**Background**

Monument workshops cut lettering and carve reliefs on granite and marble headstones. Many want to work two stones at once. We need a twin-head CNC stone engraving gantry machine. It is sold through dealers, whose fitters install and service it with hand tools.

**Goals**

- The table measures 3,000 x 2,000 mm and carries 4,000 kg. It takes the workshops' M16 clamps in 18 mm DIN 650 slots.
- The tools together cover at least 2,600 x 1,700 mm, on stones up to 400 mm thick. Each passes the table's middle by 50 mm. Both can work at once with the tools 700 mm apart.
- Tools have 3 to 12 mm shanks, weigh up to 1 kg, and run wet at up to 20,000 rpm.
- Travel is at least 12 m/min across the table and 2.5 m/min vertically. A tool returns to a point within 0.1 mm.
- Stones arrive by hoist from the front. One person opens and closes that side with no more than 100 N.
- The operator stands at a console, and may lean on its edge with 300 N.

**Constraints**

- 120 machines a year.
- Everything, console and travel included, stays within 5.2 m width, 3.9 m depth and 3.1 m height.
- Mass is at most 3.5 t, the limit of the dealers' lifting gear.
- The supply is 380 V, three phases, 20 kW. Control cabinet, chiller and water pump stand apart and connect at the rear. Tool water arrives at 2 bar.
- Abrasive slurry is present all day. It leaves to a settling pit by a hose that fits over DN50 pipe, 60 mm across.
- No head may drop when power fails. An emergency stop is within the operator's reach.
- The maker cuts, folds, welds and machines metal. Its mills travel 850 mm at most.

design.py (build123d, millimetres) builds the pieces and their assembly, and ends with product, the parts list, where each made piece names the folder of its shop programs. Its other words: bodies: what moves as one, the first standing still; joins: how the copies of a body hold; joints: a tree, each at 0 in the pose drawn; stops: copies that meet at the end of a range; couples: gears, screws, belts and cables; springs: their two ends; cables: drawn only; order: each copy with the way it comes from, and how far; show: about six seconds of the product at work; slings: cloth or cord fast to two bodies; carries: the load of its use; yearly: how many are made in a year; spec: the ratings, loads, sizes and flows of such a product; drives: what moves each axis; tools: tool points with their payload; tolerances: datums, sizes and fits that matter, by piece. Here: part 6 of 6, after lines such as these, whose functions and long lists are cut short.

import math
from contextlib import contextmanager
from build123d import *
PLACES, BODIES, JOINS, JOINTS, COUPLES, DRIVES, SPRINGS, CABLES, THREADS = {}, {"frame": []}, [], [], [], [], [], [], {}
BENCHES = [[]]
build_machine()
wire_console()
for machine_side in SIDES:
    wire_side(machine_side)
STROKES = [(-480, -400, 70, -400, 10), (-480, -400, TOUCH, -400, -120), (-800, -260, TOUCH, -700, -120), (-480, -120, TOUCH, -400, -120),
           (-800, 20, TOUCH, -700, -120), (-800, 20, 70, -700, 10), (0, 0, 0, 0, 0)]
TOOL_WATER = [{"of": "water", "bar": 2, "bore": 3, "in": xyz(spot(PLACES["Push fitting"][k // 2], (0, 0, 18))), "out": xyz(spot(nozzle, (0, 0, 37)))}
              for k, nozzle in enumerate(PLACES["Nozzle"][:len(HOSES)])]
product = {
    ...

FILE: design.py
    # The cabinet, left out, takes 380 V in three phases, 32 A, and feeds the sockets of each wall, one insert for each cable:
    # - 380 V, 4 A and 8 A peak, from a servo drive to each of the six servos: "Y power", "X power", "Z power" (4 x 1.5 mm2, with earth).
    # - 380 V, 15 A, 100 to 800 Hz, from a 7.5 kW inverter to each spindle: "spindle power" (4 x 2.5 mm2, with earth).
    # - 24 V, 0.8 A, from each Z drive's brake relay to its brake: a pair in "Z power".
    # - 5 V, 0.2 A, from each drive to its encoder: "Y encoder", "X encoder", "Z encoder".
    # - 24 V, 1 A, from the control supply to each sensor board: "sensor trunk". The board feeds "X home", "Z home", "lubricator lead"
    #   and, on the left, "collision sensor", and returns their signals to the controller's inputs; "Y home" runs straight to its input.
    # - 24 V, 2 A, to the console: "screen supply and data", and "button trunk" to the panel board and its "button leads".
    #   The trunk returns seven buttons to the controller's inputs, and brings three of its outputs to the colours of the status lamp.
    # - "stop circuit": both contacts of the stop button go to the safety relay, which drops the drives' contactor and both brakes.
    # The cabinet's breakers and fuses protect each rail. Earth goes on by "frame earth", "bridge earth", "carriage earth" and "ram earth".
    # The chiller feeds "coolant in" and "coolant out", the water pump "inner water" and "outer water", shop air "air purge", each through its own union.
    "cables": CABLES,
    "order": BENCHES[0],
    "show": [{"move": {**dict(zip(("X1", "Y", "Z1", "X2", "Z2"), stroke)), "spindle 1": 720 * (k + 1), "spindle 2": 720 * (k + 1)}, "seconds": 1} for k, stroke in enumerate(STROKES)],
    "carries": [{"on": [f"Table strip-{k + 1}" for k in range(len(PLACES["Table strip"]))], "newtons": 40000}],
    "spec": {"grams": 3100000, "volts": 380, "watts": 20000, "flows": TOOL_WATER},
}
